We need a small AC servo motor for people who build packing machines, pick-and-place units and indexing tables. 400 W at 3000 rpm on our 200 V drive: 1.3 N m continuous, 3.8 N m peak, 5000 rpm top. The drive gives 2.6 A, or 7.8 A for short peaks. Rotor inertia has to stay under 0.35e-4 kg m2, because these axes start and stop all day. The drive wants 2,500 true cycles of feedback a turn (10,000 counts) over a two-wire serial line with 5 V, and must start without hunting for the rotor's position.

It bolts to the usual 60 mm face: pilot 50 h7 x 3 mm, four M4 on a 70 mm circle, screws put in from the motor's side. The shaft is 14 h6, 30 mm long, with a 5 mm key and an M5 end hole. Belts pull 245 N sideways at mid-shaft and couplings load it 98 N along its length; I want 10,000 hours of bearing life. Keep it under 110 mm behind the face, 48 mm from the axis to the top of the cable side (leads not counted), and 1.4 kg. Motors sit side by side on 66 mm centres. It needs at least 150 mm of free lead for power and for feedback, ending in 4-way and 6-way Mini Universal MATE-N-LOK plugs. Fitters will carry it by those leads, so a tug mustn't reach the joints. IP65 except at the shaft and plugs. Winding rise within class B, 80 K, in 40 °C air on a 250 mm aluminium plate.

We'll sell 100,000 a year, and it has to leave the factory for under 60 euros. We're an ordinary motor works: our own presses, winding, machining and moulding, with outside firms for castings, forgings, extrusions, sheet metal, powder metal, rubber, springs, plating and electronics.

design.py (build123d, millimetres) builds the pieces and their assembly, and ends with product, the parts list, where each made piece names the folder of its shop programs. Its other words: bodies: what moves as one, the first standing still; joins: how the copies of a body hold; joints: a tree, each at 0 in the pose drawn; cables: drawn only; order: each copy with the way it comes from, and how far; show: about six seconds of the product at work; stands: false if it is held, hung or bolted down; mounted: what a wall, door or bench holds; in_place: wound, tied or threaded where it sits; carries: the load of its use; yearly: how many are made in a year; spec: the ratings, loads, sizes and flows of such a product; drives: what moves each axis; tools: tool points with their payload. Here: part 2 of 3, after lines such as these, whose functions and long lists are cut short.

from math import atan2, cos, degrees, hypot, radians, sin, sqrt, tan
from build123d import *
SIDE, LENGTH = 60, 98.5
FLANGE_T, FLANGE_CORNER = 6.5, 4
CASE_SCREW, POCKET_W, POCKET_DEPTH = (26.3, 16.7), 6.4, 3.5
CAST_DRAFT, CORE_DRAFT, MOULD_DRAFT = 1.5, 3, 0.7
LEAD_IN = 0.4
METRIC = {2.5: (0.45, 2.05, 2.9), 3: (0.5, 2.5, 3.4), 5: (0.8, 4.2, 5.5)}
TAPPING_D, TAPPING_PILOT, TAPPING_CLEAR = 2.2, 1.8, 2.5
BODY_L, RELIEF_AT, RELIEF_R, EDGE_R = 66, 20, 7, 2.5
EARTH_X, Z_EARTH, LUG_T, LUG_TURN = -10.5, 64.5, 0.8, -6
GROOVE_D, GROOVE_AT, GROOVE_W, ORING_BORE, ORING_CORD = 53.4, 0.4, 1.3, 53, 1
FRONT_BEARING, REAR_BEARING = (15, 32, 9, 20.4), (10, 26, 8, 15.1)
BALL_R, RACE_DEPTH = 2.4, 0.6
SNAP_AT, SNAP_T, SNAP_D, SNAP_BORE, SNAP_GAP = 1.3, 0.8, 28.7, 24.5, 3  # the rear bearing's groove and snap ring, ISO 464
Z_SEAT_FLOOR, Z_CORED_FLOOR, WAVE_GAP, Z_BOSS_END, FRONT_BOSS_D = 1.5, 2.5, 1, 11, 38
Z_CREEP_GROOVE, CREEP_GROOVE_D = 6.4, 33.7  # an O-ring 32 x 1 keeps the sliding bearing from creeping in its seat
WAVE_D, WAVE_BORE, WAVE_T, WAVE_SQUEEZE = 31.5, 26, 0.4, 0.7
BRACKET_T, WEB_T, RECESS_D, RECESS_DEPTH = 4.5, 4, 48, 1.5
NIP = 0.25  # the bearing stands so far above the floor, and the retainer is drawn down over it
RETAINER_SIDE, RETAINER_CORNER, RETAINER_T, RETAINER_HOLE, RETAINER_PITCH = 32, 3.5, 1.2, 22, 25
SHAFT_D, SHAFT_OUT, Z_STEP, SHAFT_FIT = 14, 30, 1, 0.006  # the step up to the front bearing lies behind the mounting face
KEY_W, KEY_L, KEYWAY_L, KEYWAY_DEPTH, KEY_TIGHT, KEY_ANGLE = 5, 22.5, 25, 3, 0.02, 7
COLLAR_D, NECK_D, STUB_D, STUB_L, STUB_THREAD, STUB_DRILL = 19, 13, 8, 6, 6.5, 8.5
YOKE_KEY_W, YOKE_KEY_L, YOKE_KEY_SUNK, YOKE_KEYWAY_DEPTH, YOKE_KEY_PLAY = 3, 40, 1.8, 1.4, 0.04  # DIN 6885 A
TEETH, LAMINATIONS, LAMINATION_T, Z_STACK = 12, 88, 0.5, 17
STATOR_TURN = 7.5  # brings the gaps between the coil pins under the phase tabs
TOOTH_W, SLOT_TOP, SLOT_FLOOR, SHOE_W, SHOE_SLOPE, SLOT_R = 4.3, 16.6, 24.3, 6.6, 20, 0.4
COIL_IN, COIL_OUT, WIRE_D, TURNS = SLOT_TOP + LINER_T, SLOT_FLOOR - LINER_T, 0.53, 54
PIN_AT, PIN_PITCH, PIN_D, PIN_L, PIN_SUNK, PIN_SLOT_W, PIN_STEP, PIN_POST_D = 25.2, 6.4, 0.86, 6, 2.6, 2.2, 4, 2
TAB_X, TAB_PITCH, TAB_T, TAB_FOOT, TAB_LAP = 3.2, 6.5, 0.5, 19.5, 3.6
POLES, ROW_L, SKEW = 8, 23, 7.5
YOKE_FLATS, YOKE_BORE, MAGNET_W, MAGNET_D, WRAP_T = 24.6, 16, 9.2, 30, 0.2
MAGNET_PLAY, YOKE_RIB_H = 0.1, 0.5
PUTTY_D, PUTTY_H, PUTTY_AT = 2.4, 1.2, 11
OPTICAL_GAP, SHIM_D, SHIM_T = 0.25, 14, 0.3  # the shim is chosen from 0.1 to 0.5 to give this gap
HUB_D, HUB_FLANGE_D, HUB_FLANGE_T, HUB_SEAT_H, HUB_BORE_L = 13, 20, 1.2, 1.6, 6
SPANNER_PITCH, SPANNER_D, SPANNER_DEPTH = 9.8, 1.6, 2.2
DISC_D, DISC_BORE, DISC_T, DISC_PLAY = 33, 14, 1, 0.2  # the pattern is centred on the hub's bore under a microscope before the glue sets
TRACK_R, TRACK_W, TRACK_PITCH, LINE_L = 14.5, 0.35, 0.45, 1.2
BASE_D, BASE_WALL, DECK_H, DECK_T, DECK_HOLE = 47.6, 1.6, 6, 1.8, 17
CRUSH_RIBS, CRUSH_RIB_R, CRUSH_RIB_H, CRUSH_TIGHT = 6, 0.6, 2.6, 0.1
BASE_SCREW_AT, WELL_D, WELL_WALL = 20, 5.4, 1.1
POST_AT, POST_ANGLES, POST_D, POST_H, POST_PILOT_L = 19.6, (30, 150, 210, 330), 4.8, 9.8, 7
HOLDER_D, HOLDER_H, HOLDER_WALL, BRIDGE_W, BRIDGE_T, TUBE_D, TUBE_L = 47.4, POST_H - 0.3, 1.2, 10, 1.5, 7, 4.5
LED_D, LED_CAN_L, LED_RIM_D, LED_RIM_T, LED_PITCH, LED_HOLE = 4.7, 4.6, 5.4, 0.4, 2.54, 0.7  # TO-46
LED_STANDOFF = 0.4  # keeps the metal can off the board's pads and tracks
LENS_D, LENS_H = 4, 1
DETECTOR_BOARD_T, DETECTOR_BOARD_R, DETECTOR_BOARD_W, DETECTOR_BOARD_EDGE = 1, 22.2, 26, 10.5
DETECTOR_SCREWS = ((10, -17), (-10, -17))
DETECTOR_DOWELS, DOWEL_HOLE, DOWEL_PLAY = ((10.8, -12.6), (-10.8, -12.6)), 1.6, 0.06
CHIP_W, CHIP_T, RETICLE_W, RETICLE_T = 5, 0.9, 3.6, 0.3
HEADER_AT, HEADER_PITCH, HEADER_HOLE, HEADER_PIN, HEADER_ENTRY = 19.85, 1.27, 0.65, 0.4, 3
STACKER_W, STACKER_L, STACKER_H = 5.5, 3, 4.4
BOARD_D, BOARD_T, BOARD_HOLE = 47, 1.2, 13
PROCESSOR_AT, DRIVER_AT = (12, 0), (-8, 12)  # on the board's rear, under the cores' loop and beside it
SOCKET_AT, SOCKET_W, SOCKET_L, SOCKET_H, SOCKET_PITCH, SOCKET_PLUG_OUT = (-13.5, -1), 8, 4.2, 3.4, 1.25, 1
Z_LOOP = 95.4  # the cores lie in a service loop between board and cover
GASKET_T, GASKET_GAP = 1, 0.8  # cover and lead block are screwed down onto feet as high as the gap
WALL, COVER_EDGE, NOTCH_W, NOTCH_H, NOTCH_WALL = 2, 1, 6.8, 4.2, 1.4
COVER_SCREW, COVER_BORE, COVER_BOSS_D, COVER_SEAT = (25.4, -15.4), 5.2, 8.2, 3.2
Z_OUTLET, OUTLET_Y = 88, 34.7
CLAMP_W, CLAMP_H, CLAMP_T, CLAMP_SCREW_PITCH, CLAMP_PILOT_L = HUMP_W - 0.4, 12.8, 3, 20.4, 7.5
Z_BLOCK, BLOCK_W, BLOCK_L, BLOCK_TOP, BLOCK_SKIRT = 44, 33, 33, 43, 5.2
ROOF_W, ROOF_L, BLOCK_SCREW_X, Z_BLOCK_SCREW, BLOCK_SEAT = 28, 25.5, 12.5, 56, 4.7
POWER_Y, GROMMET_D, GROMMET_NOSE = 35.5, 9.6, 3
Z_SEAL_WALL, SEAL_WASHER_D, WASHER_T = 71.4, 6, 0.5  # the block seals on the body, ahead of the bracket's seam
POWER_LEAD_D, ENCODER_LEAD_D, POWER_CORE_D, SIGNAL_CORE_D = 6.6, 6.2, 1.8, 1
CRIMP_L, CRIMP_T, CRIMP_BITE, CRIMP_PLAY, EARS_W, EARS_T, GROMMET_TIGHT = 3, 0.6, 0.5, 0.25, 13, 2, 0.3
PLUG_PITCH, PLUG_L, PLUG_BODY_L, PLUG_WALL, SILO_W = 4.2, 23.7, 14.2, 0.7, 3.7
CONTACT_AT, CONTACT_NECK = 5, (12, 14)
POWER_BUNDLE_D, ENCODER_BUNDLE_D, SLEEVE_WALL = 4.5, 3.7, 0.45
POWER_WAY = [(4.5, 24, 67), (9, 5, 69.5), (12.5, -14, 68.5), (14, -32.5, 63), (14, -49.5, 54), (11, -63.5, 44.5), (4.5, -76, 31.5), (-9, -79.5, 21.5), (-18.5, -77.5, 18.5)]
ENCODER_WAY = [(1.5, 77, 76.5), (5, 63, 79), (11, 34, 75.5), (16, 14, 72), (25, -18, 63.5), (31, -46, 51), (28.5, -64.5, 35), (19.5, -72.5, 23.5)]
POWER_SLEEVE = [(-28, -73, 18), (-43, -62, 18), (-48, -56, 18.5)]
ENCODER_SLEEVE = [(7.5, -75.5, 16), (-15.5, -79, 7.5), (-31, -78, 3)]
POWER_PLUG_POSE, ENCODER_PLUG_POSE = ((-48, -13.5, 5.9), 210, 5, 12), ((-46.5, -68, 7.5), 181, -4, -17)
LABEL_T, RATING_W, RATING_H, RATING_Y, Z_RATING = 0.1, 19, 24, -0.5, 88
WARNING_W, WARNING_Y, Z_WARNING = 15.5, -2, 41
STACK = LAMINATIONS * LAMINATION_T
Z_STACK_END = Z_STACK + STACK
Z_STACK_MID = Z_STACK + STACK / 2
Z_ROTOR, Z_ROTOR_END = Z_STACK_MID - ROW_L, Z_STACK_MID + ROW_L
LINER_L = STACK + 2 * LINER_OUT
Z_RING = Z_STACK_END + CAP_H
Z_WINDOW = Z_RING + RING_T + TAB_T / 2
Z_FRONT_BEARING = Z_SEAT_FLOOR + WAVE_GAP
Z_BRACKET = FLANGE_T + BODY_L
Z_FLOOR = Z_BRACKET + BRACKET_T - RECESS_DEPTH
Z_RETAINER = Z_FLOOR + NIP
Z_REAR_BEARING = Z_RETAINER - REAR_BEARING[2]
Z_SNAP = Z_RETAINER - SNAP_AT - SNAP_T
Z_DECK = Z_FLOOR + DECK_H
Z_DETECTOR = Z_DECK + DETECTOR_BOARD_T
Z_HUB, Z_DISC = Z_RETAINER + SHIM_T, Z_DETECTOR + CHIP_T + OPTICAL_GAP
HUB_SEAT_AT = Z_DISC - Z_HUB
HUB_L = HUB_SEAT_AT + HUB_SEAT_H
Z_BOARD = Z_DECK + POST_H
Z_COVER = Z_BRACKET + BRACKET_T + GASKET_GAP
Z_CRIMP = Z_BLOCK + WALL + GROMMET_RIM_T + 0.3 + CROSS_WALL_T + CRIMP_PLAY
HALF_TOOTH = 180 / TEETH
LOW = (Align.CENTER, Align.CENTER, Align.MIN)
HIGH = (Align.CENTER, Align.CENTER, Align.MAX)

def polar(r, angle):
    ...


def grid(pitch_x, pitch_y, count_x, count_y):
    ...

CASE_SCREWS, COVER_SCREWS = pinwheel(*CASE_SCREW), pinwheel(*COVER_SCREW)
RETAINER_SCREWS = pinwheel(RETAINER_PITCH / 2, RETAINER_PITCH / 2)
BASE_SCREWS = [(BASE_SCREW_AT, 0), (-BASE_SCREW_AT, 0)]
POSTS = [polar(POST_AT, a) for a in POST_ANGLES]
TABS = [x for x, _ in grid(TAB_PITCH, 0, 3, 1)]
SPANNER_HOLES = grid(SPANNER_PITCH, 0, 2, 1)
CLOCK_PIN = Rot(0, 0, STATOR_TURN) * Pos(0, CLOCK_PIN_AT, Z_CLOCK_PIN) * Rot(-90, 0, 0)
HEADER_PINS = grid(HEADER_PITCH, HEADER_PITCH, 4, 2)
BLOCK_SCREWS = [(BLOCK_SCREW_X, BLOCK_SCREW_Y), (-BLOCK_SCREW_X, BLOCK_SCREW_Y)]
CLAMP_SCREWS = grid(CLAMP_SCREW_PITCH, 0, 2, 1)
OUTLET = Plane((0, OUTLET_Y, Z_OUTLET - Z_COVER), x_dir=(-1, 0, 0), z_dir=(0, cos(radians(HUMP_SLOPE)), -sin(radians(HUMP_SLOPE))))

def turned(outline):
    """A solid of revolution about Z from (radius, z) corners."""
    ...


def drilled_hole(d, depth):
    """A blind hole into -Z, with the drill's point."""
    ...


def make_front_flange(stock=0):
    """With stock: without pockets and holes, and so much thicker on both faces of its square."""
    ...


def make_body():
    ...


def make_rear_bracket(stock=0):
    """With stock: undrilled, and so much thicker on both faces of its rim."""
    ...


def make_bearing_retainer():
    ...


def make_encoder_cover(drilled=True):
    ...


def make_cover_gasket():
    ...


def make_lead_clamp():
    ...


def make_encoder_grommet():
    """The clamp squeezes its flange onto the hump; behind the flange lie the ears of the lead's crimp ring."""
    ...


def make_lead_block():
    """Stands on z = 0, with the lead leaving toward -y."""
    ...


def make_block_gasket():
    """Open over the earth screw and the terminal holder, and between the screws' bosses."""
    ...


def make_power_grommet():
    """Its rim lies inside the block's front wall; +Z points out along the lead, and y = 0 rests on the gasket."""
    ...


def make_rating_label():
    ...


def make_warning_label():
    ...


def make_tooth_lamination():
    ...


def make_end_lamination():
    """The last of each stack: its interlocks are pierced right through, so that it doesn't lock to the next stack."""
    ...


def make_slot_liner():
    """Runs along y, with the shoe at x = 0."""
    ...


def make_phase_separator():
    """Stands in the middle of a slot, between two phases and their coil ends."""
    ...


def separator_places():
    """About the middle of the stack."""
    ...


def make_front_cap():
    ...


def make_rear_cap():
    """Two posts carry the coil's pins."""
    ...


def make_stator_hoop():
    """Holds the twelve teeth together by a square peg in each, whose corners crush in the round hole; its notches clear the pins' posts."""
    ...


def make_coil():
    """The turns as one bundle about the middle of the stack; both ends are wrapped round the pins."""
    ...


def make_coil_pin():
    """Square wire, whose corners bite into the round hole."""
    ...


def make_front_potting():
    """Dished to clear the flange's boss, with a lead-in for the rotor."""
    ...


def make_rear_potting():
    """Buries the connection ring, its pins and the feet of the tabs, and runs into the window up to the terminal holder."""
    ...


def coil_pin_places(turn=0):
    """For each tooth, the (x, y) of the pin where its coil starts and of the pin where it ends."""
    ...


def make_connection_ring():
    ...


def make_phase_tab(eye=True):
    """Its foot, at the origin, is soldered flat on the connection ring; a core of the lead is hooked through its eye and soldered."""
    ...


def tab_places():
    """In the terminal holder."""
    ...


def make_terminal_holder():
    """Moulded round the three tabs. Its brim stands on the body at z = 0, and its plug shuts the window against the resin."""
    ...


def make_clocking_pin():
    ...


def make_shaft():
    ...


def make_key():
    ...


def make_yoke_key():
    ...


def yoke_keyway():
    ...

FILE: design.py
def make_rotor_yoke():
    """Ribs place the magnets. Their seats are half the skew off the keyway, so that the second yoke, turned over, gives the whole."""
    r = YOKE_BORE / 2
    with BuildPart() as yoke:
        with BuildSketch():
            Circle(hypot(YOKE_FLATS / 2 + YOKE_RIB_H, MAGNET_W / 2))
            with PolarLocations(YOKE_FLATS / 2, POLES, start_angle=SKEW / 2):
                Rectangle(MAGNET_W, MAGNET_W + MAGNET_PLAY, align=(Align.MIN, Align.CENTER), mode=Mode.SUBTRACT)
            add(yoke_keyway(), mode=Mode.SUBTRACT)
        extrude(amount=ROW_L)
        add(turned([(0, 0), (r + LEAD_IN, 0), (r, LEAD_IN), (r, ROW_L - LEAD_IN), (r + LEAD_IN, ROW_L), (0, ROW_L)]), mode=Mode.SUBTRACT)
    return yoke.part


def make_magnet():
    with BuildPart() as magnet:
        with BuildSketch():
            Circle(MAGNET_D / 2)
            with Locations((YOKE_FLATS / 2, 0)):
                Rectangle(MAGNET_D, MAGNET_W, align=(Align.MIN, Align.CENTER), mode=Mode.INTERSECT)
        extrude(amount=ROW_L)
    return magnet.part


def make_magnet_wrap():
    with BuildPart() as wrap:
        Cylinder(MAGNET_D / 2 + WRAP_T, 2 * ROW_L, align=LOW)
        Hole(MAGNET_D / 2)
    return wrap.part


def make_balance_putty():
    with BuildPart() as dab:
        Cylinder(PUTTY_D / 2, PUTTY_H, align=LOW)
        fillet(dab.edges().sort_by(Axis.Z)[-1], 0.7 * PUTTY_H)
    return dab.part


# ---------------------------------------------------------------- encoder

def hub_outside():
    """(radius, z) from the nose, which clamps the shim on the rear bearing's inner ring, to the top."""
    r, flange, seat, under = HUB_D / 2, HUB_FLANGE_D / 2, (DISC_BORE - DISC_PLAY) / 2, HUB_SEAT_AT - HUB_FLANGE_T
    return [(r - 0.3, 0), (r, 0.3), (r, under), (flange, under), (flange, HUB_SEAT_AT), (seat, HUB_SEAT_AT), (seat, HUB_L - 0.3), (seat - 0.3, HUB_L)]


def make_encoder_hub():
    bore, clear = STUB_D / 2, METRIC[3][2] / 2
    with BuildPart() as hub:
        add(turned([*hub_outside(), (clear, HUB_L), (clear, HUB_BORE_L), (bore, HUB_BORE_L), (bore, 0.3), (bore + 0.3, 0)]))
        # A hollow pin spanner turns and holds the hub by these, while the key reaches its screw
        with Locations(*[(x, y, HUB_L) for x, y in SPANNER_HOLES]):
            add(drilled_hole(SPANNER_D, SPANNER_DEPTH), mode=Mode.SUBTRACT)
    return hub.part


def make_code_disc():
    """Glass, with the windows of its chrome pattern on z = 0."""
    with BuildPart() as disc:
        Cylinder(DISC_D / 2, DISC_T, align=LOW)
        Hole(DISC_BORE / 2)
        with BuildSketch():
            with PolarLocations(TRACK_R + 2 * TRACK_PITCH, 100):
                Rectangle(LINE_L, 0.45)
            with Locations((TRACK_R, 0)):  # index
                Rectangle(TRACK_W, TRACK_W)
            for phase in range(3):  # commutation tracks, one window to a pole pair
                for pair in range(POLES // 2):
                    with BuildLine():
                        arc = CenterArc((0, 0), TRACK_R - TRACK_PITCH * (phase + 1), (3 * pair + phase) * 240 / POLES, 360 / POLES)
                    SlotArc(arc, TRACK_W)
        extrude(amount=0.05, mode=Mode.SUBTRACT)
    return disc.part


def make_encoder_base():
    under = DECK_H - DECK_T
    with BuildPart() as base:
        with BuildSketch():
            Circle(BASE_D / 2)
        extrude(amount=DECK_H, taper=MOULD_DRAFT)
        with PolarLocations((RECESS_D + CRUSH_TIGHT) / 2 - CRUSH_RIB_R, CRUSH_RIBS):  # crush ribs centre it in the bracket without play
            Cylinder(CRUSH_RIB_R, CRUSH_RIB_H, align=LOW)
        with BuildSketch():
            Circle(BASE_D / 2 - BASE_WALL)
            with Locations(*BASE_SCREWS):
                Circle(WELL_D / 2 + WELL_WALL, mode=Mode.SUBTRACT)
        extrude(amount=under, taper=MOULD_DRAFT, mode=Mode.SUBTRACT)
        with BuildSketch(Plane.XY.offset(under)):
            with Locations(*DETECTOR_SCREWS):
                Circle(POST_D / 2 - 0.2)
        extrude(amount=NIP + RETAINER_T + 0.3 - under, taper=MOULD_DRAFT)
        with BuildSketch(Plane.XY.offset(DECK_H)):
            with Locations(*POSTS):
                Circle(POST_D / 2)
        extrude(amount=POST_H, taper=MOULD_DRAFT)
        with Locations(*[(x, y, DECK_H) for x, y in DETECTOR_DOWELS]):  # they put the detector under the tracks
            Cylinder((DOWEL_HOLE - DOWEL_PLAY) / 2, DETECTOR_BOARD_T + 0.3, align=LOW)
        chamfer([e for e in base.edges().filter_by(GeomType.CIRCLE) if abs(e.center().Z - DECK_H - DETECTOR_BOARD_T - 0.3) < 0.01], 0.3)
        with BuildSketch(Plane.XY.offset(DECK_H)):
            with Locations(*BASE_SCREWS):
                Circle(WELL_D / 2)
        extrude(amount=-under, taper=MOULD_DRAFT, mode=Mode.SUBTRACT)
        Hole(DECK_HOLE / 2)
        with Locations(*BASE_SCREWS):
            Hole(METRIC[2.5][2] / 2)
        with Locations(*[(x, y, DECK_H + POST_H) for x, y in POSTS]):
            Hole(TAPPING_PILOT / 2, POST_PILOT_L)
        with Locations(*DETECTOR_SCREWS):
            Hole(TAPPING_PILOT / 2)
        with Locations((0, -HEADER_AT, DECK_H)):  # room for the header's solder joints
            Box(6, 3.2, DECK_T, align=HIGH, mode=Mode.SUBTRACT)
    return base.part


def make_emitter_holder():
    """A dust ring round the posts, with a bridge that holds the emitter over the track; z = 0 is bonded to the board."""
    inside = HOLDER_D / 2 - HOLDER_WALL
    with BuildPart() as holder:
        with BuildSketch():
            Circle(HOLDER_D / 2 + 0.1)
        extrude(amount=-HOLDER_H, taper=MOULD_DRAFT)
        with Locations((0, 0, -HOLDER_H)):
            Cone(inside, inside - HOLDER_H * tan(radians(MOULD_DRAFT)), HOLDER_H, align=LOW, mode=Mode.SUBTRACT)
        with BuildSketch():
            with Locations((0, -TRACK_R)):
                Circle(BRIDGE_W / 2)
                Rectangle(BRIDGE_W, HOLDER_D, align=(Align.CENTER, Align.MAX))
            Circle(inside + 0.4, mode=Mode.INTERSECT)
            with Locations((0, -HEADER_AT)):
                Rectangle(STACKER_W + 0.6, STACKER_L + 0.6, mode=Mode.SUBTRACT)
        extrude(amount=-BRIDGE_T)
        with Locations((0, -TRACK_R)):
            Cone(TUBE_D / 2 - 0.1, TUBE_D / 2, TUBE_L, align=HIGH)
            Cone(LED_D / 2 + 0.1, LED_D / 2 + 0.05, TUBE_L, align=HIGH, mode=Mode.SUBTRACT)
            Cylinder(LED_RIM_D / 2 + 0.1, LED_STANDOFF + LED_RIM_T, align=HIGH, mode=Mode.SUBTRACT)
    return holder.part


def make_detector_board():
    with BuildPart() as board:
        with BuildSketch() as plan:
            Circle(DETECTOR_BOARD_R)
            with Locations((0, -DETECTOR_BOARD_EDGE)):
                Rectangle(DETECTOR_BOARD_W, DETECTOR_BOARD_R, align=(Align.CENTER, Align.MAX), mode=Mode.INTERSECT)
            with Locations(*DETECTOR_SCREWS):
                Circle(TAPPING_CLEAR / 2, mode=Mode.SUBTRACT)
            with Locations(*DETECTOR_DOWELS):
                Circle(DOWEL_HOLE / 2, mode=Mode.SUBTRACT)
            with Locations(*[(x, y - HEADER_AT) for x, y in HEADER_PINS]):
                Circle(HEADER_HOLE / 2, mode=Mode.SUBTRACT)
        extrude(amount=DETECTOR_BOARD_T)
    return board.part


def make_encoder_board():
    with BuildPart() as board:
        with BuildSketch():
            Circle(BOARD_D / 2)
            Circle(BOARD_HOLE / 2, mode=Mode.SUBTRACT)  # pin spanner and key reach the hub here, to phase the disc
            with Locations(*POSTS):
                Circle(TAPPING_CLEAR / 2, mode=Mode.SUBTRACT)
            with Locations(*[(x, y - HEADER_AT) for x, y in HEADER_PINS]):
                Circle(HEADER_HOLE / 2, mode=Mode.SUBTRACT)
            with Locations(*[(x, -TRACK_R) for x, _ in grid(LED_PITCH, 0, 2, 1)]):
                Circle(LED_HOLE / 2, mode=Mode.SUBTRACT)
        extrude(amount=BOARD_T)
    return board.part


def make_detector():
    """A phased array of photodiodes under a glass reticle of its own."""
    with BuildPart() as chip:
        Box(CHIP_W, CHIP_W, CHIP_T - RETICLE_T, align=LOW)
        Box(RETICLE_W, RETICLE_W, CHIP_T, align=LOW)
    return chip.part


def make_emitter():
    """The rim's back is z = 0. The lens points to -z, and its parallel beam covers all tracks."""
    with BuildPart() as led:
        Cylinder(LED_D / 2, LED_CAN_L, align=HIGH)
        Cylinder(LED_RIM_D / 2, LED_RIM_T, align=HIGH)
        with BuildSketch(Plane.XZ):
            with Locations((0, -LED_CAN_L)):
                Ellipse(LENS_D / 2, LENS_H)
            split(bisect_by=Plane.YZ)
        revolve(axis=Axis.Z)
        with GridLocations(LED_PITCH, 0, 2, 1):
            Cylinder(0.23, LED_STANDOFF + BOARD_T + 0.8, align=LOW)
    return led.part


def make_processor():
    """QFN, 5 x 5."""
    with BuildPart() as chip:
        Box(5, 5, 0.9, align=LOW)
    return chip.part


def make_line_driver():
    """SO-8."""
    with BuildPart() as chip:
        Box(4.9, 3.9, 1.5, align=LOW)
        with GridLocations(1.27, 0, 4, 1):
            Box(0.4, 6, 0.2, align=LOW)
    return chip.part


def make_board_header():
    """Stands on the detector board; its pins reach into the header socket."""
    tail, reach = DETECTOR_BOARD_T + 0.8, POST_H - DETECTOR_BOARD_T - STACKER_H + HEADER_ENTRY
    with BuildPart() as header:
        with Locations(*[(x, y, -tail) for x, y in HEADER_PINS]):
            Box(HEADER_PIN, HEADER_PIN, tail + reach, align=LOW)
        Box(4 * HEADER_PITCH, STACKER_L, 2.5, align=LOW)
    return header.part


def make_header_socket():
    """Hangs under the encoder board, which lies on z = 0."""
    with BuildPart() as socket:
        Box(STACKER_W, STACKER_L, STACKER_H, align=HIGH)
        with Locations(*HEADER_PINS):
            Box(HEADER_PIN, HEADER_PIN, BOARD_T + 1.2, align=LOW)
        with Locations(*[(x, y, -STACKER_H) for x, y in HEADER_PINS]):
            Box(HEADER_PIN - 0.02, HEADER_PIN - 0.02, STACKER_H - 0.6, align=LOW, mode=Mode.SUBTRACT)
    return socket.part


def make_board_socket():
    """Molex PicoBlade, five ways, side entry: its mouth is y = 0 and faces +y."""
    with BuildPart() as socket:
        Box(SOCKET_W, SOCKET_L, SOCKET_H, align=(Align.CENTER, Align.MAX, Align.MIN))
        with Locations((0, 0, SOCKET_H / 2)):
            Box(SOCKET_W - 1, SOCKET_L - 1.2, SOCKET_H - 1, align=(Align.CENTER, Align.MAX, Align.CENTER), mode=Mode.SUBTRACT)
    return socket.part


def make_board_plug():
    with BuildPart() as plug:
        Box(SOCKET_W - 0.98, SOCKET_L - 1.2, SOCKET_H - 0.98, align=(Align.CENTER, Align.MAX, Align.CENTER))
        Box(SOCKET_W, SOCKET_PLUG_OUT, SOCKET_H - 0.2, align=(Align.CENTER, Align.MIN, Align.CENTER))
    return plug.part


# ---------------------------------------------------------------- standard parts

def make_inner_ring(bore, outside, width, shoulder):
    with BuildPart() as ring:
        Cylinder(shoulder / 2, width, align=LOW)
        Hole(bore / 2)
        chamfer(ring.edges().filter_by(GeomType.CIRCLE).group_by(SortBy.RADIUS)[0], 0.3)
        with Locations((0, 0, width / 2)):  # raceway
            Torus(shoulder / 2 + BALL_R - RACE_DEPTH, BALL_R + 0.02, mode=Mode.SUBTRACT)
    return ring.part


def make_outer_ring(bore, outside, width, shoulder):
    r, lip, race = outside / 2, shoulder / 2 + 0.05, outside / 2 - 2
    with BuildPart() as ring:
        add(turned([(lip, 0.3), (race, 0.3), (race, 0), (r - 0.3, 0), (r, 0.3), (r, width - 0.3), (r - 0.3, width), (race, width), (race, width - 0.3), (lip, width - 0.3)]))
        with Locations((0, 0, width / 2)):
            Torus(shoulder / 2 + BALL_R - RACE_DEPTH, BALL_R)
    return ring.part


def make_grooved_ring(bore, outside, width, shoulder):
    with BuildPart() as ring:
        add(make_outer_ring(bore, outside, width, shoulder))
        with BuildSketch(Plane.XY.offset(width - SNAP_AT)):
            Circle(outside)
            Circle(SNAP_BORE / 2, mode=Mode.SUBTRACT)
        extrude(amount=-SNAP_T - 0.05, mode=Mode.SUBTRACT)
    return ring.part


def make_snap_ring():
    with BuildPart() as ring:
        with BuildSketch():
            Circle(SNAP_D / 2)
            Circle(SNAP_BORE / 2, mode=Mode.SUBTRACT)
            Rectangle(SNAP_GAP, SNAP_D, align=(Align.CENTER, Align.MIN), mode=Mode.SUBTRACT)
        extrude(amount=SNAP_T)
    return ring.part


def make_wave_washer():
    rise = (WAVE_GAP + WAVE_SQUEEZE - WAVE_T) / 2
    wave = lambda d: Edge.make_spline([Vector(*polar(d / 2, a), rise * cos(radians(3 * a))) for a in range(0, 360, 10)], periodic=True)
    with BuildPart() as washer:
        add(Solid.extrude(Face.make_surface_from_curves(wave(WAVE_BORE), wave(WAVE_D)), (0, 0, WAVE_T)))
    return washer.part


def make_o_ring(middle):
    with BuildPart() as ring:
        Torus(middle / 2, ORING_CORD / 2)
    return ring.part


def make_cap_screw(d, length):
    """ISO 4762."""
    head, key = {2.5: (4.5, 2), 3: (5.5, 2.5)}[d]
    with BuildPart() as screw:
        add(turned([(0, -length), (0.38 * d, -length), (d / 2, 0.12 * d - length), (d / 2, 0), (head / 2, 0), (head / 2, 0.9 * d), (head / 2 - 0.1 * d, d), (0, d)]))
        with BuildSketch(Plane.XY.offset(d)):
            RegularPolygon(key / 2, 6, major_radius=False)
        extrude(amount=-0.55 * d, mode=Mode.SUBTRACT)
    return screw.part


def make_pan_screw(d, length):
    """ISO 7045, or at 2.2 a pointed tapping screw."""
    head, height = {TAPPING_D: (4.2, 1.8), 2.5: (5, 2.1), 3: (5.6, 2.4)}[d]
    tip, point = (0.2, 0.8 * d) if d == TAPPING_D else (0.38 * d, 0.12 * d)
    with BuildPart() as screw:
        add(turned([(0, -length), (tip, -length), (d / 2, point - length), (d / 2, 0), (head / 2, 0), (head / 2, height), (0, height)]))
        fillet(screw.edges().group_by(Axis.Z)[-1], 0.55 * height)
        with BuildSketch(Plane.XY.offset(height)):
            Rectangle(0.9 * d, 0.22 * d)
            Rectangle(0.22 * d, 0.9 * d)
        extrude(amount=-0.55 * height, mode=Mode.SUBTRACT)
    return screw.part


def make_earth_lug():  # ring terminal for M3; its barrel points along +x
    with BuildPart() as lug:
        with BuildSketch():
            Circle(2.75)
            Rectangle(5, 2.6, align=(Align.MIN, Align.CENTER))
            Circle(1.6, mode=Mode.SUBTRACT)
        extrude(amount=LUG_T)
        with BuildSketch(Plane.YZ.offset(4)):
            with Locations((0, 1.5)):
                Circle(1.45)
                Circle(POWER_CORE_D / 2, mode=Mode.SUBTRACT)
        extrude(amount=4)
    return lug.part


def make_crimp_ring(lead_d):
    """A two-ear clamp, pinched into the lead's jacket; its ears take pull, push and twist."""
    with BuildPart() as ring:
        with BuildSketch():
            Circle((lead_d - CRIMP_BITE) / 2 + CRIMP_T)
            RectangleRounded(EARS_W, EARS_T, CRIMP_T)
            Circle((lead_d - CRIMP_BITE) / 2, mode=Mode.SUBTRACT)
            SlotOverall(EARS_W - 2 * CRIMP_T, EARS_T - 2 * CRIMP_T, mode=Mode.SUBTRACT)
        extrude(amount=CRIMP_L)
    return ring.part


def make_plug(columns):
    """Two rows of ways; the cores enter at z = 0, the silos point to +z and the latch lies on +y."""
    ways = grid(PLUG_PITCH, PLUG_PITCH, columns, 2)
    width, height = columns * PLUG_PITCH + 2 * PLUG_WALL, 2 * PLUG_PITCH + 2 * PLUG_WALL
    with BuildPart() as plug:
        with BuildSketch():
            RectangleRounded(width, height, 0.6)
        extrude(amount=PLUG_BODY_L)
        with BuildSketch():
            RectangleRounded(width + 2, height, 0.4)
        extrude(amount=0.9)
        with BuildSketch(Plane.XY.offset(PLUG_BODY_L)):
            with Locations(*ways[1:]):
                RectangleRounded(SILO_W, SILO_W, 0.4)
            with Locations(ways[0]):  # one rounded silo keys the plug
                RectangleRounded(SILO_W, SILO_W, 1.4)
        extrude(amount=PLUG_L - PLUG_BODY_L)
        with BuildSketch(Plane.YZ):  # rocking latch on its post
            Polygon(*[(height / 2 + y, z) for y, z in ((0, 10.5), (1.4, 10.5), (1.6, 3.5), (3.4, 3), (3.4, 4.2), (2.9, 5), (3.5, 12), (3.2, 19.8), (2.4, 20.4), (1.1, 18.6), (1.1, 17.6), (1.9, 17.6), (1.6, 12.5), (0, 12.5))], align=None)
        extrude(amount=2.2, both=True)
        start, end = CONTACT_NECK
        cavity = turned([(0, 0), (1.7, 0), (1.7, start), (1, start), (1, end), (1.5, end), (1.5, PLUG_L), (0, PLUG_L)])
        with Locations(*ways):
            add(cavity, mode=Mode.SUBTRACT)
    return plug.part


def make_power_plug():
    return make_plug(2)


def make_encoder_plug():
    return make_plug(3)


def make_contact():  # crimp barrel, stop collar, locking lance and pin
    start, end = CONTACT_NECK
    return turned([(0.9, CONTACT_AT), (1.2, CONTACT_AT), (1.2, start - 1), (1.5, start - 1), (1.5, start), (0.95, start), (0.95, end), (1.35, end),
                   (0.7, end + 2.5), (0.7, PLUG_L - 2), (0.3, PLUG_L - 1.2), (0, PLUG_L - 1.2), (0, start - 2), (0.9, start - 2)])


def sleeve_legs(points):
    start, step, end = map(Vector, points)
    return step - start, end - step


def make_sleeve(points, lead_d, bundle_d):
    """Heat-shrink tube: over the jacket up to z = 0, then over the cores, where it bends toward +x."""
    on_lead, on_cores = sleeve_legs(points)
    beyond = Plane.XY.rotated((0, on_lead.get_angle(on_cores), 0))
    rows = [(Plane.XY.offset(-on_lead.length), lead_d), (Plane.XY, lead_d), (beyond.offset(2), bundle_d), (beyond.offset(on_cores.length), bundle_d)]
    with BuildPart() as sleeve:
        for wall, mode in ((SLEEVE_WALL, Mode.ADD), (0, Mode.SUBTRACT)):
            for plane, d in rows:
                with BuildSketch(plane):
                    Circle(d / 2 + wall)
            loft(ruled=True, mode=mode)
    return sleeve.part


def make_power_sleeve():
    return make_sleeve(POWER_SLEEVE, POWER_LEAD_D, POWER_BUNDLE_D)


def make_encoder_sleeve():
    return make_sleeve(ENCODER_SLEEVE, ENCODER_LEAD_D, ENCODER_BUNDLE_D)


def make_washer(outside, bore, thickness=WASHER_T):
    with BuildPart() as washer:
        Cylinder(outside / 2, thickness, align=LOW)
        Hole(bore / 2)
    return washer.part


# ---------------------------------------------------------------- places

AXIS_H = SIDE / 2
MOTOR = Plane((0, 0, AXIS_H), x_dir=(-1, 0, 0), z_dir=(0, 1, 0)).location
ROTOR = MOTOR * Rot(0, 0, KEY_ANGLE)
FLIP = Rot(180, 0, 0)
BLOCK = Pos(0, Z_BLOCK + BLOCK_L / 2, SIDE + GASKET_GAP)
CLAMP = MOTOR * Pos(0, 0, Z_COVER) * OUTLET.location
EARTH = Pos(EARTH_X, Z_EARTH, SIDE)
TERMINALS = Pos(TAB_X, Z_WINDOW, SIDE)
SOCKET = MOTOR * Pos(*SOCKET_AT, Z_BOARD + BOARD_T) * Rot(0, 0, 180)
STATOR = MOTOR * Rot(0, 0, STATOR_TURN)
TOOTH_PLACES = [STATOR * Rot(0, 0, 2 * HALF_TOOTH * k) for k in range(TEETH)]
FRONT_END, REAR_END = Pos(0, 0, Z_STACK) * FLIP, Pos(0, 0, Z_STACK_END)
LINER_PLACES = [Plane((SLOT_TOP, side * TOOTH_W / 2, Z_STACK_MID), x_dir=(1, 0, 0), z_dir=(0, side, 0)).location for side in (1, -1)]
ROWS = [ROTOR * Pos(0, 0, Z_ROTOR), ROTOR * Pos(0, 0, Z_ROTOR_END) * Rot(0, 180, 0)]
MAGNET_PLACES = [row * Rot(0, 0, SKEW / 2 + k * 360 / POLES) for row in ROWS for k in range(POLES)]


def on_axis(z, points=((0, 0),)):
    return [MOTOR * Pos(x, y, z) for x, y in points]


def plug_place(at, heading, dip, roll):
    return Pos(at) * Rot(0, 0, heading) * Rot(90 - dip, 0, 0) * Rot(0, 0, roll)


def sleeve_place(points):
    on_lead, on_cores = (leg.normalized() for leg in sleeve_legs(points))
    return Plane(points[1], x_dir=on_cores - on_lead * on_cores.dot(on_lead), z_dir=on_lead).location


POWER_PLUG, ENCODER_PLUG = plug_place(*POWER_PLUG_POSE), plug_place(*ENCODER_PLUG_POSE)
# Each core: its colour, and its way in the plug as (column, row); the ways count along the latch's row first
POWER_CORES = {"U": ("#d0304f plastic", (-0.5, 0.5)), "V": ("white plastic", (0.5, 0.5)), "W": ("black plastic", (-0.5, -0.5)), "earth": ("#7f9f30 plastic", (0.5, -0.5))}
SIGNAL_CORES = {"+5 V": ("white plastic", (-1, -0.5)), "0 V": ("black plastic", (0, -0.5)), "data": ("#7f9fcf plastic", (0, 0.5)),
                "inverse data": ("#5a4a8f plastic", (1, 0.5)), "shield": ("black plastic", (1, -0.5))}


def ways(plug, cores):
    return [plug * Pos(column * PLUG_PITCH, row * PLUG_PITCH) for _, (column, row) in cores.values()]


if __name__ == "__main__":
    lamination, liner, front_cap, rear_cap = make_tooth_lamination(), make_slot_liner(), make_front_cap(), make_rear_cap()
    end_lamination, separator = make_end_lamination(), make_phase_separator()
    coil, pin, hoop, tab = make_coil(), make_coil_pin(), make_stator_hoop(), make_phase_tab()
    yoke, magnet, putty, o_ring, contact = make_rotor_yoke(), make_magnet(), make_balance_putty(), make_o_ring(GROOVE_D + ORING_CORD), make_contact()
    flange_screw, bracket_screw, cover_screw, clamp_screw = make_cap_screw(3, 10), make_cap_screw(3, 12), make_cap_screw(2.5, 8), make_pan_screw(TAPPING_D, 9.5)
    block_screw, short_screw, tapping_screw, seal_washer = make_pan_screw(3, 10), make_pan_screw(2.5, 5), make_pan_screw(TAPPING_D, 6.5), make_washer(SEAL_WASHER_D, 3.05)
    assembly = Compound(children=[
        MOTOR * make_front_flange(),  # Front flange-1
        MOTOR * Pos(0, 0, FLANGE_T) * make_body(),  # Body-1
        MOTOR * Pos(0, 0, Z_BRACKET) * make_rear_bracket(),  # Rear bracket-1
        *[MOTOR * Pos(0, 0, z) * o_ring for z in (FLANGE_T + GROOVE_AT + GROOVE_W / 2, Z_BRACKET - GROOVE_AT - GROOVE_W / 2)],  # Spigot O-ring
        *[place * FLIP * flange_screw for place in on_axis(POCKET_DEPTH, CASE_SCREWS)],  # Flange screw
        *[place * bracket_screw for place in on_axis(Z_BRACKET + BRACKET_T, CASE_SCREWS)],  # Bracket screw
        *[tooth * Pos(0, 0, Z_STACK + k * LAMINATION_T) * lamination for tooth in TOOTH_PLACES for k in range(LAMINATIONS - 1)],  # Tooth lamination
        *[tooth * Pos(0, 0, Z_STACK_END - LAMINATION_T) * end_lamination for tooth in TOOTH_PLACES],  # End lamination
        *[tooth * side * liner for tooth in TOOTH_PLACES for side in LINER_PLACES],  # Slot liner
        *[STATOR * Pos(0, 0, Z_STACK_MID) * place * separator for place in separator_places()],  # Phase separator
        *[tooth * FRONT_END * front_cap for tooth in TOOTH_PLACES],  # Front cap
        *[tooth * REAR_END * rear_cap for tooth in TOOTH_PLACES],  # Rear cap
        *[STATOR * end * hoop for end in (FRONT_END, REAR_END)],  # Stator hoop
        *[tooth * Pos(0, 0, Z_STACK_MID) * coil for tooth in TOOTH_PLACES],  # Coil
        *[place * pin for pair in coil_pin_places(STATOR_TURN) for place in on_axis(Z_STACK_END + PIN_STEP - PIN_SUNK, pair)],  # Coil pin
        MOTOR * Pos(0, 0, Z_RING) * make_connection_ring(),  # Connection ring-1
        MOTOR * CLOCK_PIN * make_clocking_pin(),  # Clocking pin-1
        TERMINALS * make_terminal_holder(),  # Terminal holder-1
        *[TERMINALS * place * tab for place in tab_places()],  # Phase tab
        STATOR * FRONT_END * make_front_potting(),  # Front potting-1
        STATOR * REAR_END * make_rear_potting(),  # Rear potting-1
        ROTOR * make_shaft(),  # Shaft-1
        ROTOR * Pos(0, KEYWAY_DEPTH - SHAFT_D / 2 - KEY_W / 2, -SHAFT_OUT) * make_key(),  # Key-1
        ROTOR * Pos(0, YOKE_KEY_SUNK - YOKE_BORE / 2, Z_STACK_MID) * make_yoke_key(),  # Yoke key-1
        *[row * yoke for row in ROWS],  # Rotor yoke
        *[place * magnet for place in MAGNET_PLACES],  # Magnet
        ROWS[0] * make_magnet_wrap(),  # Magnet wrap-1
        *[end * putty for end in (ROTOR * Pos(0, PUTTY_AT, Z_ROTOR) * FLIP, ROTOR * Pos(0, -PUTTY_AT, Z_ROTOR_END))],  # Balance putty
        ROTOR * Pos(0, 0, Z_FRONT_BEARING) * make_inner_ring(*FRONT_BEARING),  # Front bearing inner-1
        MOTOR * Pos(0, 0, Z_FRONT_BEARING) * make_outer_ring(*FRONT_BEARING),  # Front bearing outer-1
        ROTOR * Pos(0, 0, Z_REAR_BEARING) * make_inner_ring(*REAR_BEARING),  # Rear bearing inner-1
        MOTOR * Pos(0, 0, Z_REAR_BEARING) * make_grooved_ring(*REAR_BEARING),  # Rear bearing outer-1
        MOTOR * Pos(0, 0, Z_SNAP) * make_snap_ring(),  # Snap ring-1
        MOTOR * Pos(0, 0, Z_CREEP_GROOVE + GROOVE_W / 2) * make_o_ring(CREEP_GROOVE_D - ORING_CORD),  # Seat O-ring-1
        MOTOR * Pos(0, 0, Z_SEAT_FLOOR + (WAVE_GAP - WAVE_T) / 2) * make_wave_washer(),  # Wave washer-1
        MOTOR * Pos(0, 0, Z_RETAINER) * make_bearing_retainer(),  # Bearing retainer-1
        *[place * short_screw for place in on_axis(Z_RETAINER + RETAINER_T, RETAINER_SCREWS)],  # Retainer screw
        MOTOR * Pos(0, 0, Z_FLOOR) * make_encoder_base(),  # Encoder base-1
        *[place * short_screw for place in on_axis(Z_FLOOR + DECK_T, BASE_SCREWS)],  # Base screw
        MOTOR * Pos(0, 0, Z_DECK) * make_detector_board(),  # Detector board-1
        *[place * tapping_screw for place in on_axis(Z_DETECTOR, DETECTOR_SCREWS)],  # Detector screw
        MOTOR * Pos(0, -TRACK_R, Z_DETECTOR) * make_detector(),  # Detector-1
        MOTOR * Pos(0, -HEADER_AT, Z_DETECTOR) * make_board_header(),  # Board header-1
        ROTOR * Pos(0, 0, Z_RETAINER) * make_washer(SHIM_D, STUB_D + 0.1, SHIM_T),  # Gap shim-1
        ROTOR * Pos(0, 0, Z_HUB) * make_encoder_hub(),  # Encoder hub-1
        ROTOR * Pos(0, 0, Z_DISC) * make_code_disc(),  # Code disc-1
        ROTOR * Pos(0, 0, Z_HUB + HUB_L) * make_cap_screw(3, 8),  # Hub screw-1
        MOTOR * Pos(0, 0, Z_BOARD) * make_emitter_holder(),  # Emitter holder-1
        MOTOR * Pos(0, -TRACK_R, Z_BOARD - LED_STANDOFF) * make_emitter(),  # Emitter-1
        MOTOR * Pos(0, -HEADER_AT, Z_BOARD) * make_header_socket(),  # Header socket-1
        MOTOR * Pos(0, 0, Z_BOARD) * make_encoder_board(),  # Encoder board-1
        MOTOR * Pos(*PROCESSOR_AT, Z_BOARD + BOARD_T) * make_processor(),  # Processor-1
        MOTOR * Pos(*DRIVER_AT, Z_BOARD + BOARD_T) * make_line_driver(),  # Line driver-1

        *[place * tapping_screw for place in on_axis(Z_BOARD + BOARD_T, POSTS)],  # Board screw
        SOCKET * make_board_socket(),  # Board socket-1
        SOCKET * Pos(0, 0, SOCKET_H / 2) * make_board_plug(),  # Board plug-1
        MOTOR * Pos(0, 0, Z_COVER - GASKET_GAP) * make_cover_gasket(),  # Cover gasket-1
        MOTOR * Pos(0, 0, Z_COVER) * make_encoder_cover(),  # Encoder cover-1
        *[place * cover_screw for place in on_axis(Z_COVER + COVER_SEAT, COVER_SCREWS)],  # Cover screw
        CLAMP * Pos(0, 0, -CRIMP_L) * make_crimp_ring(ENCODER_LEAD_D),  # Encoder crimp ring-1
        CLAMP * make_encoder_grommet(),  # Encoder grommet-1
        CLAMP * make_lead_clamp(),  # Lead clamp-1
        *[CLAMP * Pos(x, y, CLAMP_T) * clamp_screw for x, y in CLAMP_SCREWS],  # Clamp screw
        EARTH * Rot(0, 0, LUG_TURN) * make_earth_lug(),  # Earth lug-1
        EARTH * Pos(0, 0, LUG_T) * make_washer(7, 3.2),  # Earth washer-1
        EARTH * Pos(0, 0, LUG_T + WASHER_T) * make_pan_screw(3, 5),  # Earth screw-1
        BLOCK * Pos(0, 0, -GASKET_GAP) * make_block_gasket(),  # Block gasket-1
        BLOCK * Pos(0, WALL + 0.25 - BLOCK_L / 2, 0) * Rot(90, 0, 0) * make_power_grommet(),  # Power grommet-1
        Pos(0, Z_CRIMP, AXIS_H + POWER_Y) * Rot(-90, 0, 0) * make_crimp_ring(POWER_LEAD_D),  # Power crimp ring-1
        BLOCK * make_lead_block(),  # Lead block-1
        *[BLOCK * Pos(x, y, BLOCK_SEAT) * seal_washer for x, y in BLOCK_SCREWS],  # Sealing washer
        *[BLOCK * Pos(x, y, BLOCK_SEAT + WASHER_T) * block_screw for x, y in BLOCK_SCREWS],  # Block screw
        sleeve_place(POWER_SLEEVE) * make_power_sleeve(),  # Power sleeve-1
        sleeve_place(ENCODER_SLEEVE) * make_encoder_sleeve(),  # Encoder sleeve-1
        POWER_PLUG * make_power_plug(),  # Power plug-1
        ENCODER_PLUG * make_encoder_plug(),  # Encoder plug-1
        *[way * contact for way in ways(POWER_PLUG, POWER_CORES)],  # Power contact
        *[way * contact for way in ways(ENCODER_PLUG, SIGNAL_CORES)],  # Signal contact
        MOTOR * Pos(SIDE / 2, RATING_Y, Z_COVER) * Rot(0, 90 - MOULD_DRAFT, 0) * Pos(Z_COVER - Z_RATING, 0) * make_rating_label(),  # Rating label-1
        MOTOR * Pos(SIDE / 2, WARNING_Y, Z_WARNING) * Rot(0, 90, 0) * make_warning_label(),  # Warning label-1
    ])


# ---------------------------------------------------------------- wiring and assembly

FRONT, REAR, UP, DOWN, LEFT = [0, -1, 0], [0, 1, 0], [0, 0, 1], [0, 0, -1], [-1, 0, 0]
Z_JACKET_END = Z_CRIMP + 2 * CRIMP_L


def spot(place, x=0, y=0, z=0):
    return (place * Pos(x, y, z)).position


def heading(place):
    return spot(place, z=1) - spot(place)


def cable(d, finish, stops):
    """Each stop is a point, or a point and its direction; left out, that is from the stop before to the one after."""
    points = [Vector(stop[0] if len(stop) == 2 else stop) for stop in stops]
    aims = [Vector(stop[1]) if len(stop) == 2 else (points[k] - points[k - 1]).normalized() + (points[k + 1] - points[k]).normalized() for k, stop in enumerate(stops)]
    tidy = lambda v: [round(c, 3) for c in v]
    return {"d": d, "finish": finish, "through": [["frame", tidy(p), tidy(a.normalized())] for p, a in zip(points, aims)]}


def jacket(d, start, way, sleeve):
    along = sleeve_legs(sleeve)[0]
    return cable(d, "black rubber", [*start, *((*p,) for p in way), (sleeve[0], along), (sleeve[1], along)])


def plug_cores(d, sleeve, plug, cores, spread):
    """From the jacket's end, out of the sleeve, into the contacts."""
    on_cores, mouth, leads = sleeve_legs(sleeve)[1], Vector(sleeve[2]), []
    across = on_cores.cross(Vector(UP)).normalized()
    for (finish, (column, row)), way in zip(cores.values(), ways(plug, cores)):
        aside = (Vector(UP) * row - across * column) * spread
        chord = (spot(way) - mouth - aside).normalized()
        bend = mouth + aside + (on_cores.normalized() + chord) * 2.5
        leads.append(cable(d, finish, [(Vector(sleeve[1]) + aside, on_cores), (mouth + aside, on_cores), (bend, spot(way) - bend),
                                       (spot(way), heading(way) + chord), (spot(way, z=CONTACT_AT + 4), heading(way))]))
    return leads


def block_cores():
    """The phases run straight to their tabs. The earth core lies in a loop under them, so that it is the last to be strained."""
    height, lay = AXIS_H + POWER_Y, 1.3
    starts = [(dx * lay, Z_JACKET_END, height + dz * lay) for dx, dz in ((-1, 0), (0, 1), (1, 0), (0, -1))]
    leads = [cable(POWER_CORE_D, POWER_CORES[phase][0], [(start, REAR), ((TAB_X + x, Z_WINDOW - TAB_T / 2, height), (0.05 * x, 1, 0))]) for phase, start, x in zip("UVW", starts, TABS)]
    lug = EARTH * Rot(0, 0, LUG_TURN) * Pos(0, 0, 1.5) * Rot(0, -90, 0)
    loop = [((3.2, Z_JACKET_END + 3, SIDE + 2.2), (1, 0.5, -0.2)), ((6, Z_EARTH - 2.6, SIDE + 1.5), REAR), ((2.5, Z_EARTH, SIDE + 1.5), LEFT)]
    return [*leads, cable(POWER_CORE_D, POWER_CORES["earth"][0], [(starts[3], (0.3, 1, -0.3)), *loop, (spot(lug, z=-8), heading(lug)), (spot(lug, z=-4.5), heading(lug))])]


def encoder_cores():
    """From the jacket's end, through the cover's wall and three quarters round the board: 80 mm, enough to plug them in with the cover 45 mm back."""
    leads, toward = [], lambda x, y, z: spot(MOTOR, x, y, z) - spot(MOTOR)
    for (finish, _), (x, _) in zip(SIGNAL_CORES.values(), grid(SOCKET_PITCH, 0, len(SIGNAL_CORES), 1)):
        close, r = x * SIGNAL_CORE_D / SOCKET_PITCH, x - SOCKET_AT[0]
        way_in = [(spot(CLAMP, -close, -1.1, -CRIMP_L), -heading(CLAMP)), (spot(MOTOR, close, SIDE / 2 - WALL, Z_OUTLET + 2.1), toward(0, -1, 0.35)),
                  (spot(MOTOR, x + 0.5, BOARD_D / 2 - 2, Z_LOOP - 0.4), toward(0.25, -1, 0.3))]
        loop = [(spot(MOTOR, *polar(r, angle), Z_LOOP), toward(*polar(1, angle - 90), 0)) for angle in (35, -20, -75, -130)]
        leads.append(cable(SIGNAL_CORE_D, finish, [*way_in, *loop, (spot(SOCKET, x, SOCKET_PLUG_OUT, SOCKET_H / 2), UP)]))
    return leads


def copies(piece, count, first=1):
    return [f"{piece}-{k}" for k in range(first, first + count)]


def of_tooth(piece, each, tooth):
    return copies(piece, each, each * tooth + 1)


def stack_of(tooth):
    return of_tooth("Tooth lamination", LAMINATIONS - 1, tooth) + of_tooth("End lamination", 1, tooth)


def put(names, way, travel):
    return {"put": [names] if isinstance(names, str) else names, "from": list(way), "travel": travel}


def tooth_steps(tooth):
    return [{"group": f"tooth {tooth + 1}", "steps": [
        *[put(name, REAR, 1) for name in stack_of(tooth)],
        put(of_tooth("Slot liner", 2, tooth), REAR, LINER_L + 2), put(of_tooth("Front cap", 1, tooth), FRONT, 4), put(of_tooth("Rear cap", 1, tooth), REAR, 4),
        put(of_tooth("Coil pin", 2, tooth), REAR, 6), {"put": of_tooth("Coil", 1, tooth), "in_place": "wound"}]}, put(f"@tooth {tooth + 1}", REAR, STACK + 16)]


def tooth_joins(tooth):
    stack = stack_of(tooth)
    front_cap, rear_cap, winding, separator = (f"{piece}-{tooth + 1}" for piece in ("Front cap", "Rear cap", "Coil", "Phase separator"))
    return [*[[a, b, "press"] for a, b in zip(stack, stack[1:])],
            ["Stator hoop-1", stack[0], "press"], ["Stator hoop-2", stack[-1], "press"],
            *[[winding, under, "tie"] for under in (front_cap, rear_cap, *of_tooth("Slot liner", 2, tooth))],
            *[join for p in of_tooth("Coil pin", 2, tooth) for join in ([p, rear_cap, "press"], [p, winding, "solder"], [p, "Connection ring-1", "solder"])],
            *[[resin, held, "glue"] for resin, end in (("Front potting-1", stack[0]), ("Rear potting-1", stack[-1])) for held in (end, winding, separator)]]


def magnet_steps():
    return [put(name, heading(place * Rot(0, 90, 0)), 5) for name, place in zip(copies("Magnet", 2 * POLES), MAGNET_PLACES)]


def made(folder, material, finish, **more):
    return {"folder": folder, "material": material, "finish": finish, **more}


def bought(name, material, finish, grams, **more):
    return {"bought": name, "material": material, "finish": finish, "grams": grams, **more}


BLACK_STEEL, BLACK, CREAM = "blackened steel", "#1c1e1f plastic", "#e2d3b0 plastic"

product = {
    "name": "AC servo motor, 400 W, 60 mm flange",
    "yearly": 100000,
    "pieces": {
        "Front flange": made("front_flange", "aluminium A380", "aluminium"),
        "Body": made("body", "aluminium 6063-T6", "aluminium"),
        "Rear bracket": made("rear_bracket", "aluminium A380", "aluminium"),
        "Bearing retainer": made("bearing_retainer", "steel DC01", "zinc steel"),
        "Tooth lamination": made("tooth_lamination", "electrical steel M400-50A", "steel"),
        "End lamination": made("end_lamination", "electrical steel M400-50A", "steel"),
        "Slot liner": made("slot_liner", "PET", "white plastic", flexible=True),
        "Phase separator": made("phase_separator", "PET", "white plastic", flexible=True),
        "Front cap": made("front_cap", "PBT-GF30 V0", CREAM),
        "Rear cap": made("rear_cap", "PBT-GF30 V0", CREAM),
        "Stator hoop": made("stator_hoop", "PBT-GF30 V0", CREAM),
        "Connection ring": made("connection_ring", "FR4", "green plastic"),
        "Phase tab": made("phase_tab", "brass C260", "tin"),
        "Terminal holder": made("terminal_holder", "PBT-GF30 V0", CREAM),
        "Shaft": made("shaft", "steel C45", "steel"),
        "Rotor yoke": made("rotor_yoke", "sintered steel", "steel"),
        "Encoder hub": made("encoder_hub", "aluminium 6061-T6", "aluminium"),
        "Encoder base": made("encoder_base", "PPS-GF40", BLACK),
        "Emitter holder": made("emitter_holder", "PBT-GF30 V0", BLACK),
        "Detector board": made("detector_board", "FR4", "green plastic"),
        "Encoder board": made("encoder_board", "FR4", "green plastic"),
        "Encoder cover": made("encoder_cover", "PBT-GF30 V0", BLACK),
        "Cover gasket": made("cover_gasket", "rubber NBR", "black rubber"),  # gaskets and grommets: 50 Shore A
        "Lead clamp": made("lead_clamp", "PBT-GF30 V0", BLACK),
        "Encoder grommet": made("encoder_grommet", "rubber NBR", "black rubber"),
        "Lead block": made("lead_block", "PBT-GF30 V0", BLACK),
        "Block gasket": made("block_gasket", "rubber NBR", "black rubber"),
        "Power grommet": made("power_grommet", "rubber NBR", "black rubber"),
        "Rating label": made("rating_label", "PET", "white plastic"),
        "Warning label": made("warning_label", "PET", "#d8c62a plastic"),
        "Coil": bought(f"enamelled copper winding wire {WIRE_D} mm, grade 2, 200 V, {TURNS} turns", "copper", "copper", 12.3),
        "Coil pin": bought("tinned brass terminal pin 0.64 square x 6", "brass", "tin", 0.02),
        "Front potting": bought("epoxy potting resin, class B", "epoxy", "clear", 4.4),
        "Rear potting": bought("epoxy potting resin, class B, over the connection ring", "epoxy", "clear", 7.1),
        "Clocking pin": bought("knurled pin 2 x 3", "steel", "steel", 0.07),
        "Magnet": bought("NdFeB N42SH segment magnet 9.2 x 2.7 x 23, nickel-plated", "neodymium", "nickel", 3.9),
        "Magnet wrap": bought("glass-fibre banding tape 0.2 mm, epoxy-impregnated", "glass fibre", "#d6c88e plastic", 1.6),
        "Balance putty": bought("epoxy balancing putty", "epoxy", "#3f6fb0 plastic", 0.01),
        "Key": bought("parallel key DIN 6885 B 5 x 5 x 22.5", "steel", "steel", 4.4),
        "Yoke key": bought("parallel key DIN 6885 A 3 x 3 x 40", "steel", "steel", 2.8),
        "Front bearing inner": {"bought": "BEARING 6002"},
        "Front bearing outer": {"bought": "BEARING 6002"},
        "Rear bearing inner": bought("sealed ball bearing 6000 NR, 10 x 26 x 8, with snap ring groove", "steel", "steel", 5.5),
        "Rear bearing outer": bought("sealed ball bearing 6000 NR, 10 x 26 x 8, with snap ring groove", "steel", "steel", 13),
        "Snap ring": bought("snap ring ISO 464 for bearing 6000 NR, 28.7 x 0.8", "spring steel", BLACK_STEEL, 1.1, flexible=True),
        "Seat O-ring": {"bought": f"ORING {FRONT_BEARING[1]}x{ORING_CORD}", "material": "rubber NBR"},
        "Gap shim": bought("shim ring DIN 988 8 x 14 x 0.3", "steel", "steel", 0.24),
        "Wave washer": bought("wave spring washer for bearing 6002, 31.5 x 26 x 0.4, free height 1.7, 44 N", "spring steel", BLACK_STEEL, 0.8, flexible=True),
        "Spigot O-ring": {"bought": f"ORING {ORING_BORE}x{ORING_CORD}", "material": "rubber NBR"},
        "Code disc": bought("chrome-on-glass code disc 33 mm, 2500 lines, index, 8-pole tracks", "glass", "clear", 1.8),
        "Detector": bought("six-channel photodiode array iC-PT3325 with reticle, 5 V", "epoxy", "black plastic", 0.06),
        "Emitter": bought("infrared encoder LED iC-TL85, TO-46 with collimating lens, 850 nm, 20 mA", "glass", "clear", 0.3),
        "Processor": bought("microcontroller with quadrature counter, 5 V, 125 C, QFN 5 x 5", "epoxy", "black plastic", 0.06),
        "Line driver": bought("RS-485 transceiver, 5 V, 125 C, SO-8", "epoxy", "black plastic", 0.08),
        "Board header": bought("pin header 2 x 4, 1.27 mm", "brass", "gold", 0.1),
        "Header socket": bought("socket strip 2 x 4, 1.27 mm, 4.4 high", "PA6", "black plastic", 0.1),
        "Board socket": bought("Molex PicoBlade socket 53261-0571", "PA6", CREAM, 0.1),
        "Board plug": bought("Molex PicoBlade plug 51021-0500", "PA6", "white plastic", 0.1),
        "Power plug": bought("plug AMP 172167-1, 4 ways, 600 V 9 A", "PA6", CREAM, 1.4),
        "Encoder plug": bought("plug AMP 172168-1, 6 ways", "PA6", CREAM, 2),
        "Power contact": bought("pin contact AMP 170364-1", "brass", "tin", 0.2, flexible=True),
        "Signal contact": bought("pin contact AMP 170363-1", "brass", "tin", 0.2, flexible=True),
        "Power sleeve": bought("heat-shrink sleeve 9.5 x 27", "rubber", "black rubber", 0.4),
        "Encoder sleeve": bought("heat-shrink sleeve 8 x 40", "rubber", "black rubber", 0.5),
        "Power crimp ring": bought("two-ear crimp clamp 3 wide, for a 6.6 cable", "stainless steel", "steel", 0.5),
        "Encoder crimp ring": bought("two-ear crimp clamp 3 wide, for a 6.2 cable", "stainless steel", "steel", 0.5),
        "Earth lug": bought("earth ring terminal M3, 0.5 mm2", "copper", "tin", 0.3),
        "Earth washer": {"bought": "DIN137 M3"},
        "Sealing washer": bought("nylon sealing washer 3 x 6 x 0.5", "PA6", BLACK, 0.01),
        "Earth screw": {"bought": "ISO7045 M3x5"},
        "Flange screw": {"bought": "ISO4762 M3x10", "finish": BLACK_STEEL},
        "Bracket screw": {"bought": "ISO4762 M3x12", "finish": BLACK_STEEL},
        "Cover screw": {"bought": "ISO4762 M2.5x8", "finish": BLACK_STEEL},
        "Block screw": {"bought": "ISO7045 M3x10", "finish": BLACK_STEEL},
        "Clamp screw": {"bought": "TAPPING 2.2x9.5", "finish": BLACK_STEEL},
        "Retainer screw": {"bought": "ISO7045 M2.5x5"},
        "Base screw": {"bought": "ISO7045 M2.5x5"},
        "Hub screw": {"bought": "ISO4762 M3x8"},
        "Detector screw": {"bought": "TAPPING 2.2x6.5"},
        "Board screw": {"bought": "TAPPING 2.2x6.5"},
    },
    "bodies": {
        "frame": ["Front flange-1"],
        "rotor": ["Shaft-1", "Key-1", "Yoke key-1", *copies("Rotor yoke", 2), *copies("Magnet", 2 * POLES), "Magnet wrap-1", *copies("Balance putty", 2),
                  "Front bearing inner-1", "Rear bearing inner-1", "Gap shim-1", "Encoder hub-1", "Code disc-1", "Hub screw-1"],
    },
    "joins": [
        # The ring of teeth is shrunk into the body, which carries the torque; only the resin's bond to the body is listed
        *[join for tooth in range(TEETH) for join in tooth_joins(tooth)],
        ["Front potting-1", "Body-1", "glue"], ["Rear potting-1", "Body-1", "glue"],
        ["Clocking pin-1", "Body-1", "press"], ["Terminal holder-1", "Body-1", "press"],
        *[join for name in copies("Phase tab", 3) for join in (["Terminal holder-1", name, "overmould"], [name, "Connection ring-1", "solder"])],
        *[[name, "Shaft-1", "press"] for name in ("Key-1", "Yoke key-1", "Rotor yoke-1", "Rotor yoke-2", "Front bearing inner-1", "Rear bearing inner-1")],
        ["Snap ring-1", "Rear bearing outer-1", "snap"], ["Encoder base-1", "Rear bracket-1", "press"],
        *[[name, f"Rotor yoke-{k // POLES + 1}", "glue"] for k, name in enumerate(copies("Magnet", 2 * POLES))],
        *[["Magnet wrap-1", name, "glue"] for name in copies("Magnet", 2 * POLES)],
        ["Balance putty-1", "Rotor yoke-1", "glue"], ["Balance putty-2", "Rotor yoke-2", "glue"],
        ["Code disc-1", "Encoder hub-1", "glue"], ["Emitter holder-1", "Encoder board-1", "glue"],
        ["Detector-1", "Detector board-1", "solder"], ["Board header-1", "Detector board-1", "solder"],
        *[[name, "Encoder board-1", "solder"] for name in ("Header socket-1", "Emitter-1", "Board socket-1", "Processor-1", "Line driver-1")],
        ["Board plug-1", "Board socket-1", "press"], ["Board header-1", "Header socket-1", "press"],  # spring contacts that unplug by hand
        *[[name, "Power plug-1", "snap"] for name in copies("Power contact", len(POWER_CORES))],
        *[[name, "Encoder plug-1", "snap"] for name in copies("Signal contact", len(SIGNAL_CORES))],
        ["Rating label-1", "Encoder cover-1", "glue"], ["Warning label-1", "Body-1", "glue"],
        # Every machine screw but the earth screw goes in with thread locker, which is not listed
    ],
    "joints": [{"name": "shaft", "type": "hinge", "on": "frame", "moves": "rotor", "at": [0, Z_STACK_MID, AXIS_H], "axis": FRONT}],
    # 216 turns and 1.95 ohms a phase give 0.54 N m an ampere when warm: 1.3 N m takes 2.5 A of the rated 2.6, 7.8 A gives 3.9 N m, 5000 rpm takes 185 V
    # At 1.3 N m and 3000 rpm it loses 50 W in the copper and 11 W in the iron: on a 250 mm plate the winding rises 75 K, of the 80 that class B allows
    "drives": [{"joint": "shaft", "by": ["Coil-1", "Magnet-1"], "rated": 1.3, "peak": 3.8, "speed": 30000, "brake": False}],
    "tools": [{"on": "Shaft-1", "at": [0, -SHAFT_OUT / 2, AXIS_H], "payload_kg": 25}],
    # Supply rails, both from the separate servo drive, which also holds the fuses, the stop circuit and the overload trip:
    #   200 V three-phase, 2.6 A rated, 7.8 A peak: power plug 1 U, 2 V, 3 W, cores of 0.5 mm2, phase tabs, connection ring, 12 coils in star;
    #     power plug 4: earth core, lug and screw on the body
    #   5 V, 0.1 A: encoder plug 4 and 5, board plug, encoder board; from there the processor, line driver and emitter, and by header socket and header the detector
    # Signal: detector (A, B, Z, U, V, W), header, processor, RS-485 driver, encoder plug 2 and 3; shield on 6. No brake, no fan.
    "cables": [
        jacket(POWER_LEAD_D, [((0, Z_JACKET_END, AXIS_H + POWER_Y), FRONT), ((0, Z_BLOCK - GROMMET_NOSE, AXIS_H + POWER_Y), FRONT)], POWER_WAY, POWER_SLEEVE),
        jacket(ENCODER_LEAD_D, [(spot(CLAMP, z=-CRIMP_L), heading(CLAMP)), (spot(CLAMP, z=1.5 * CLAMP_T), heading(CLAMP))], ENCODER_WAY, ENCODER_SLEEVE),
        *plug_cores(POWER_CORE_D, POWER_SLEEVE, POWER_PLUG, POWER_CORES, POWER_CORE_D),
        *plug_cores(SIGNAL_CORE_D, ENCODER_SLEEVE, ENCODER_PLUG, SIGNAL_CORES, SIGNAL_CORE_D),
        *block_cores(), *encoder_cores(),
    ],
    "order": [
        # Each stack leaves the die interlocked, and the twelve teeth close at once toward the axis; they are listed one by one
        {"put": ["Body-1"]}, put("Clocking pin-1", heading(MOTOR * CLOCK_PIN), 5),
        {"group": "stator", "steps": [*[step for tooth in range(TEETH) for step in tooth_steps(tooth)],
                                      put("Stator hoop-1", FRONT, 10), put("Stator hoop-2", REAR, 12),
                                      put(copies("Phase separator", TEETH), REAR, STACK + 14), put("Connection ring-1", REAR, 5)]},
        put("@stator", FRONT, BODY_L),
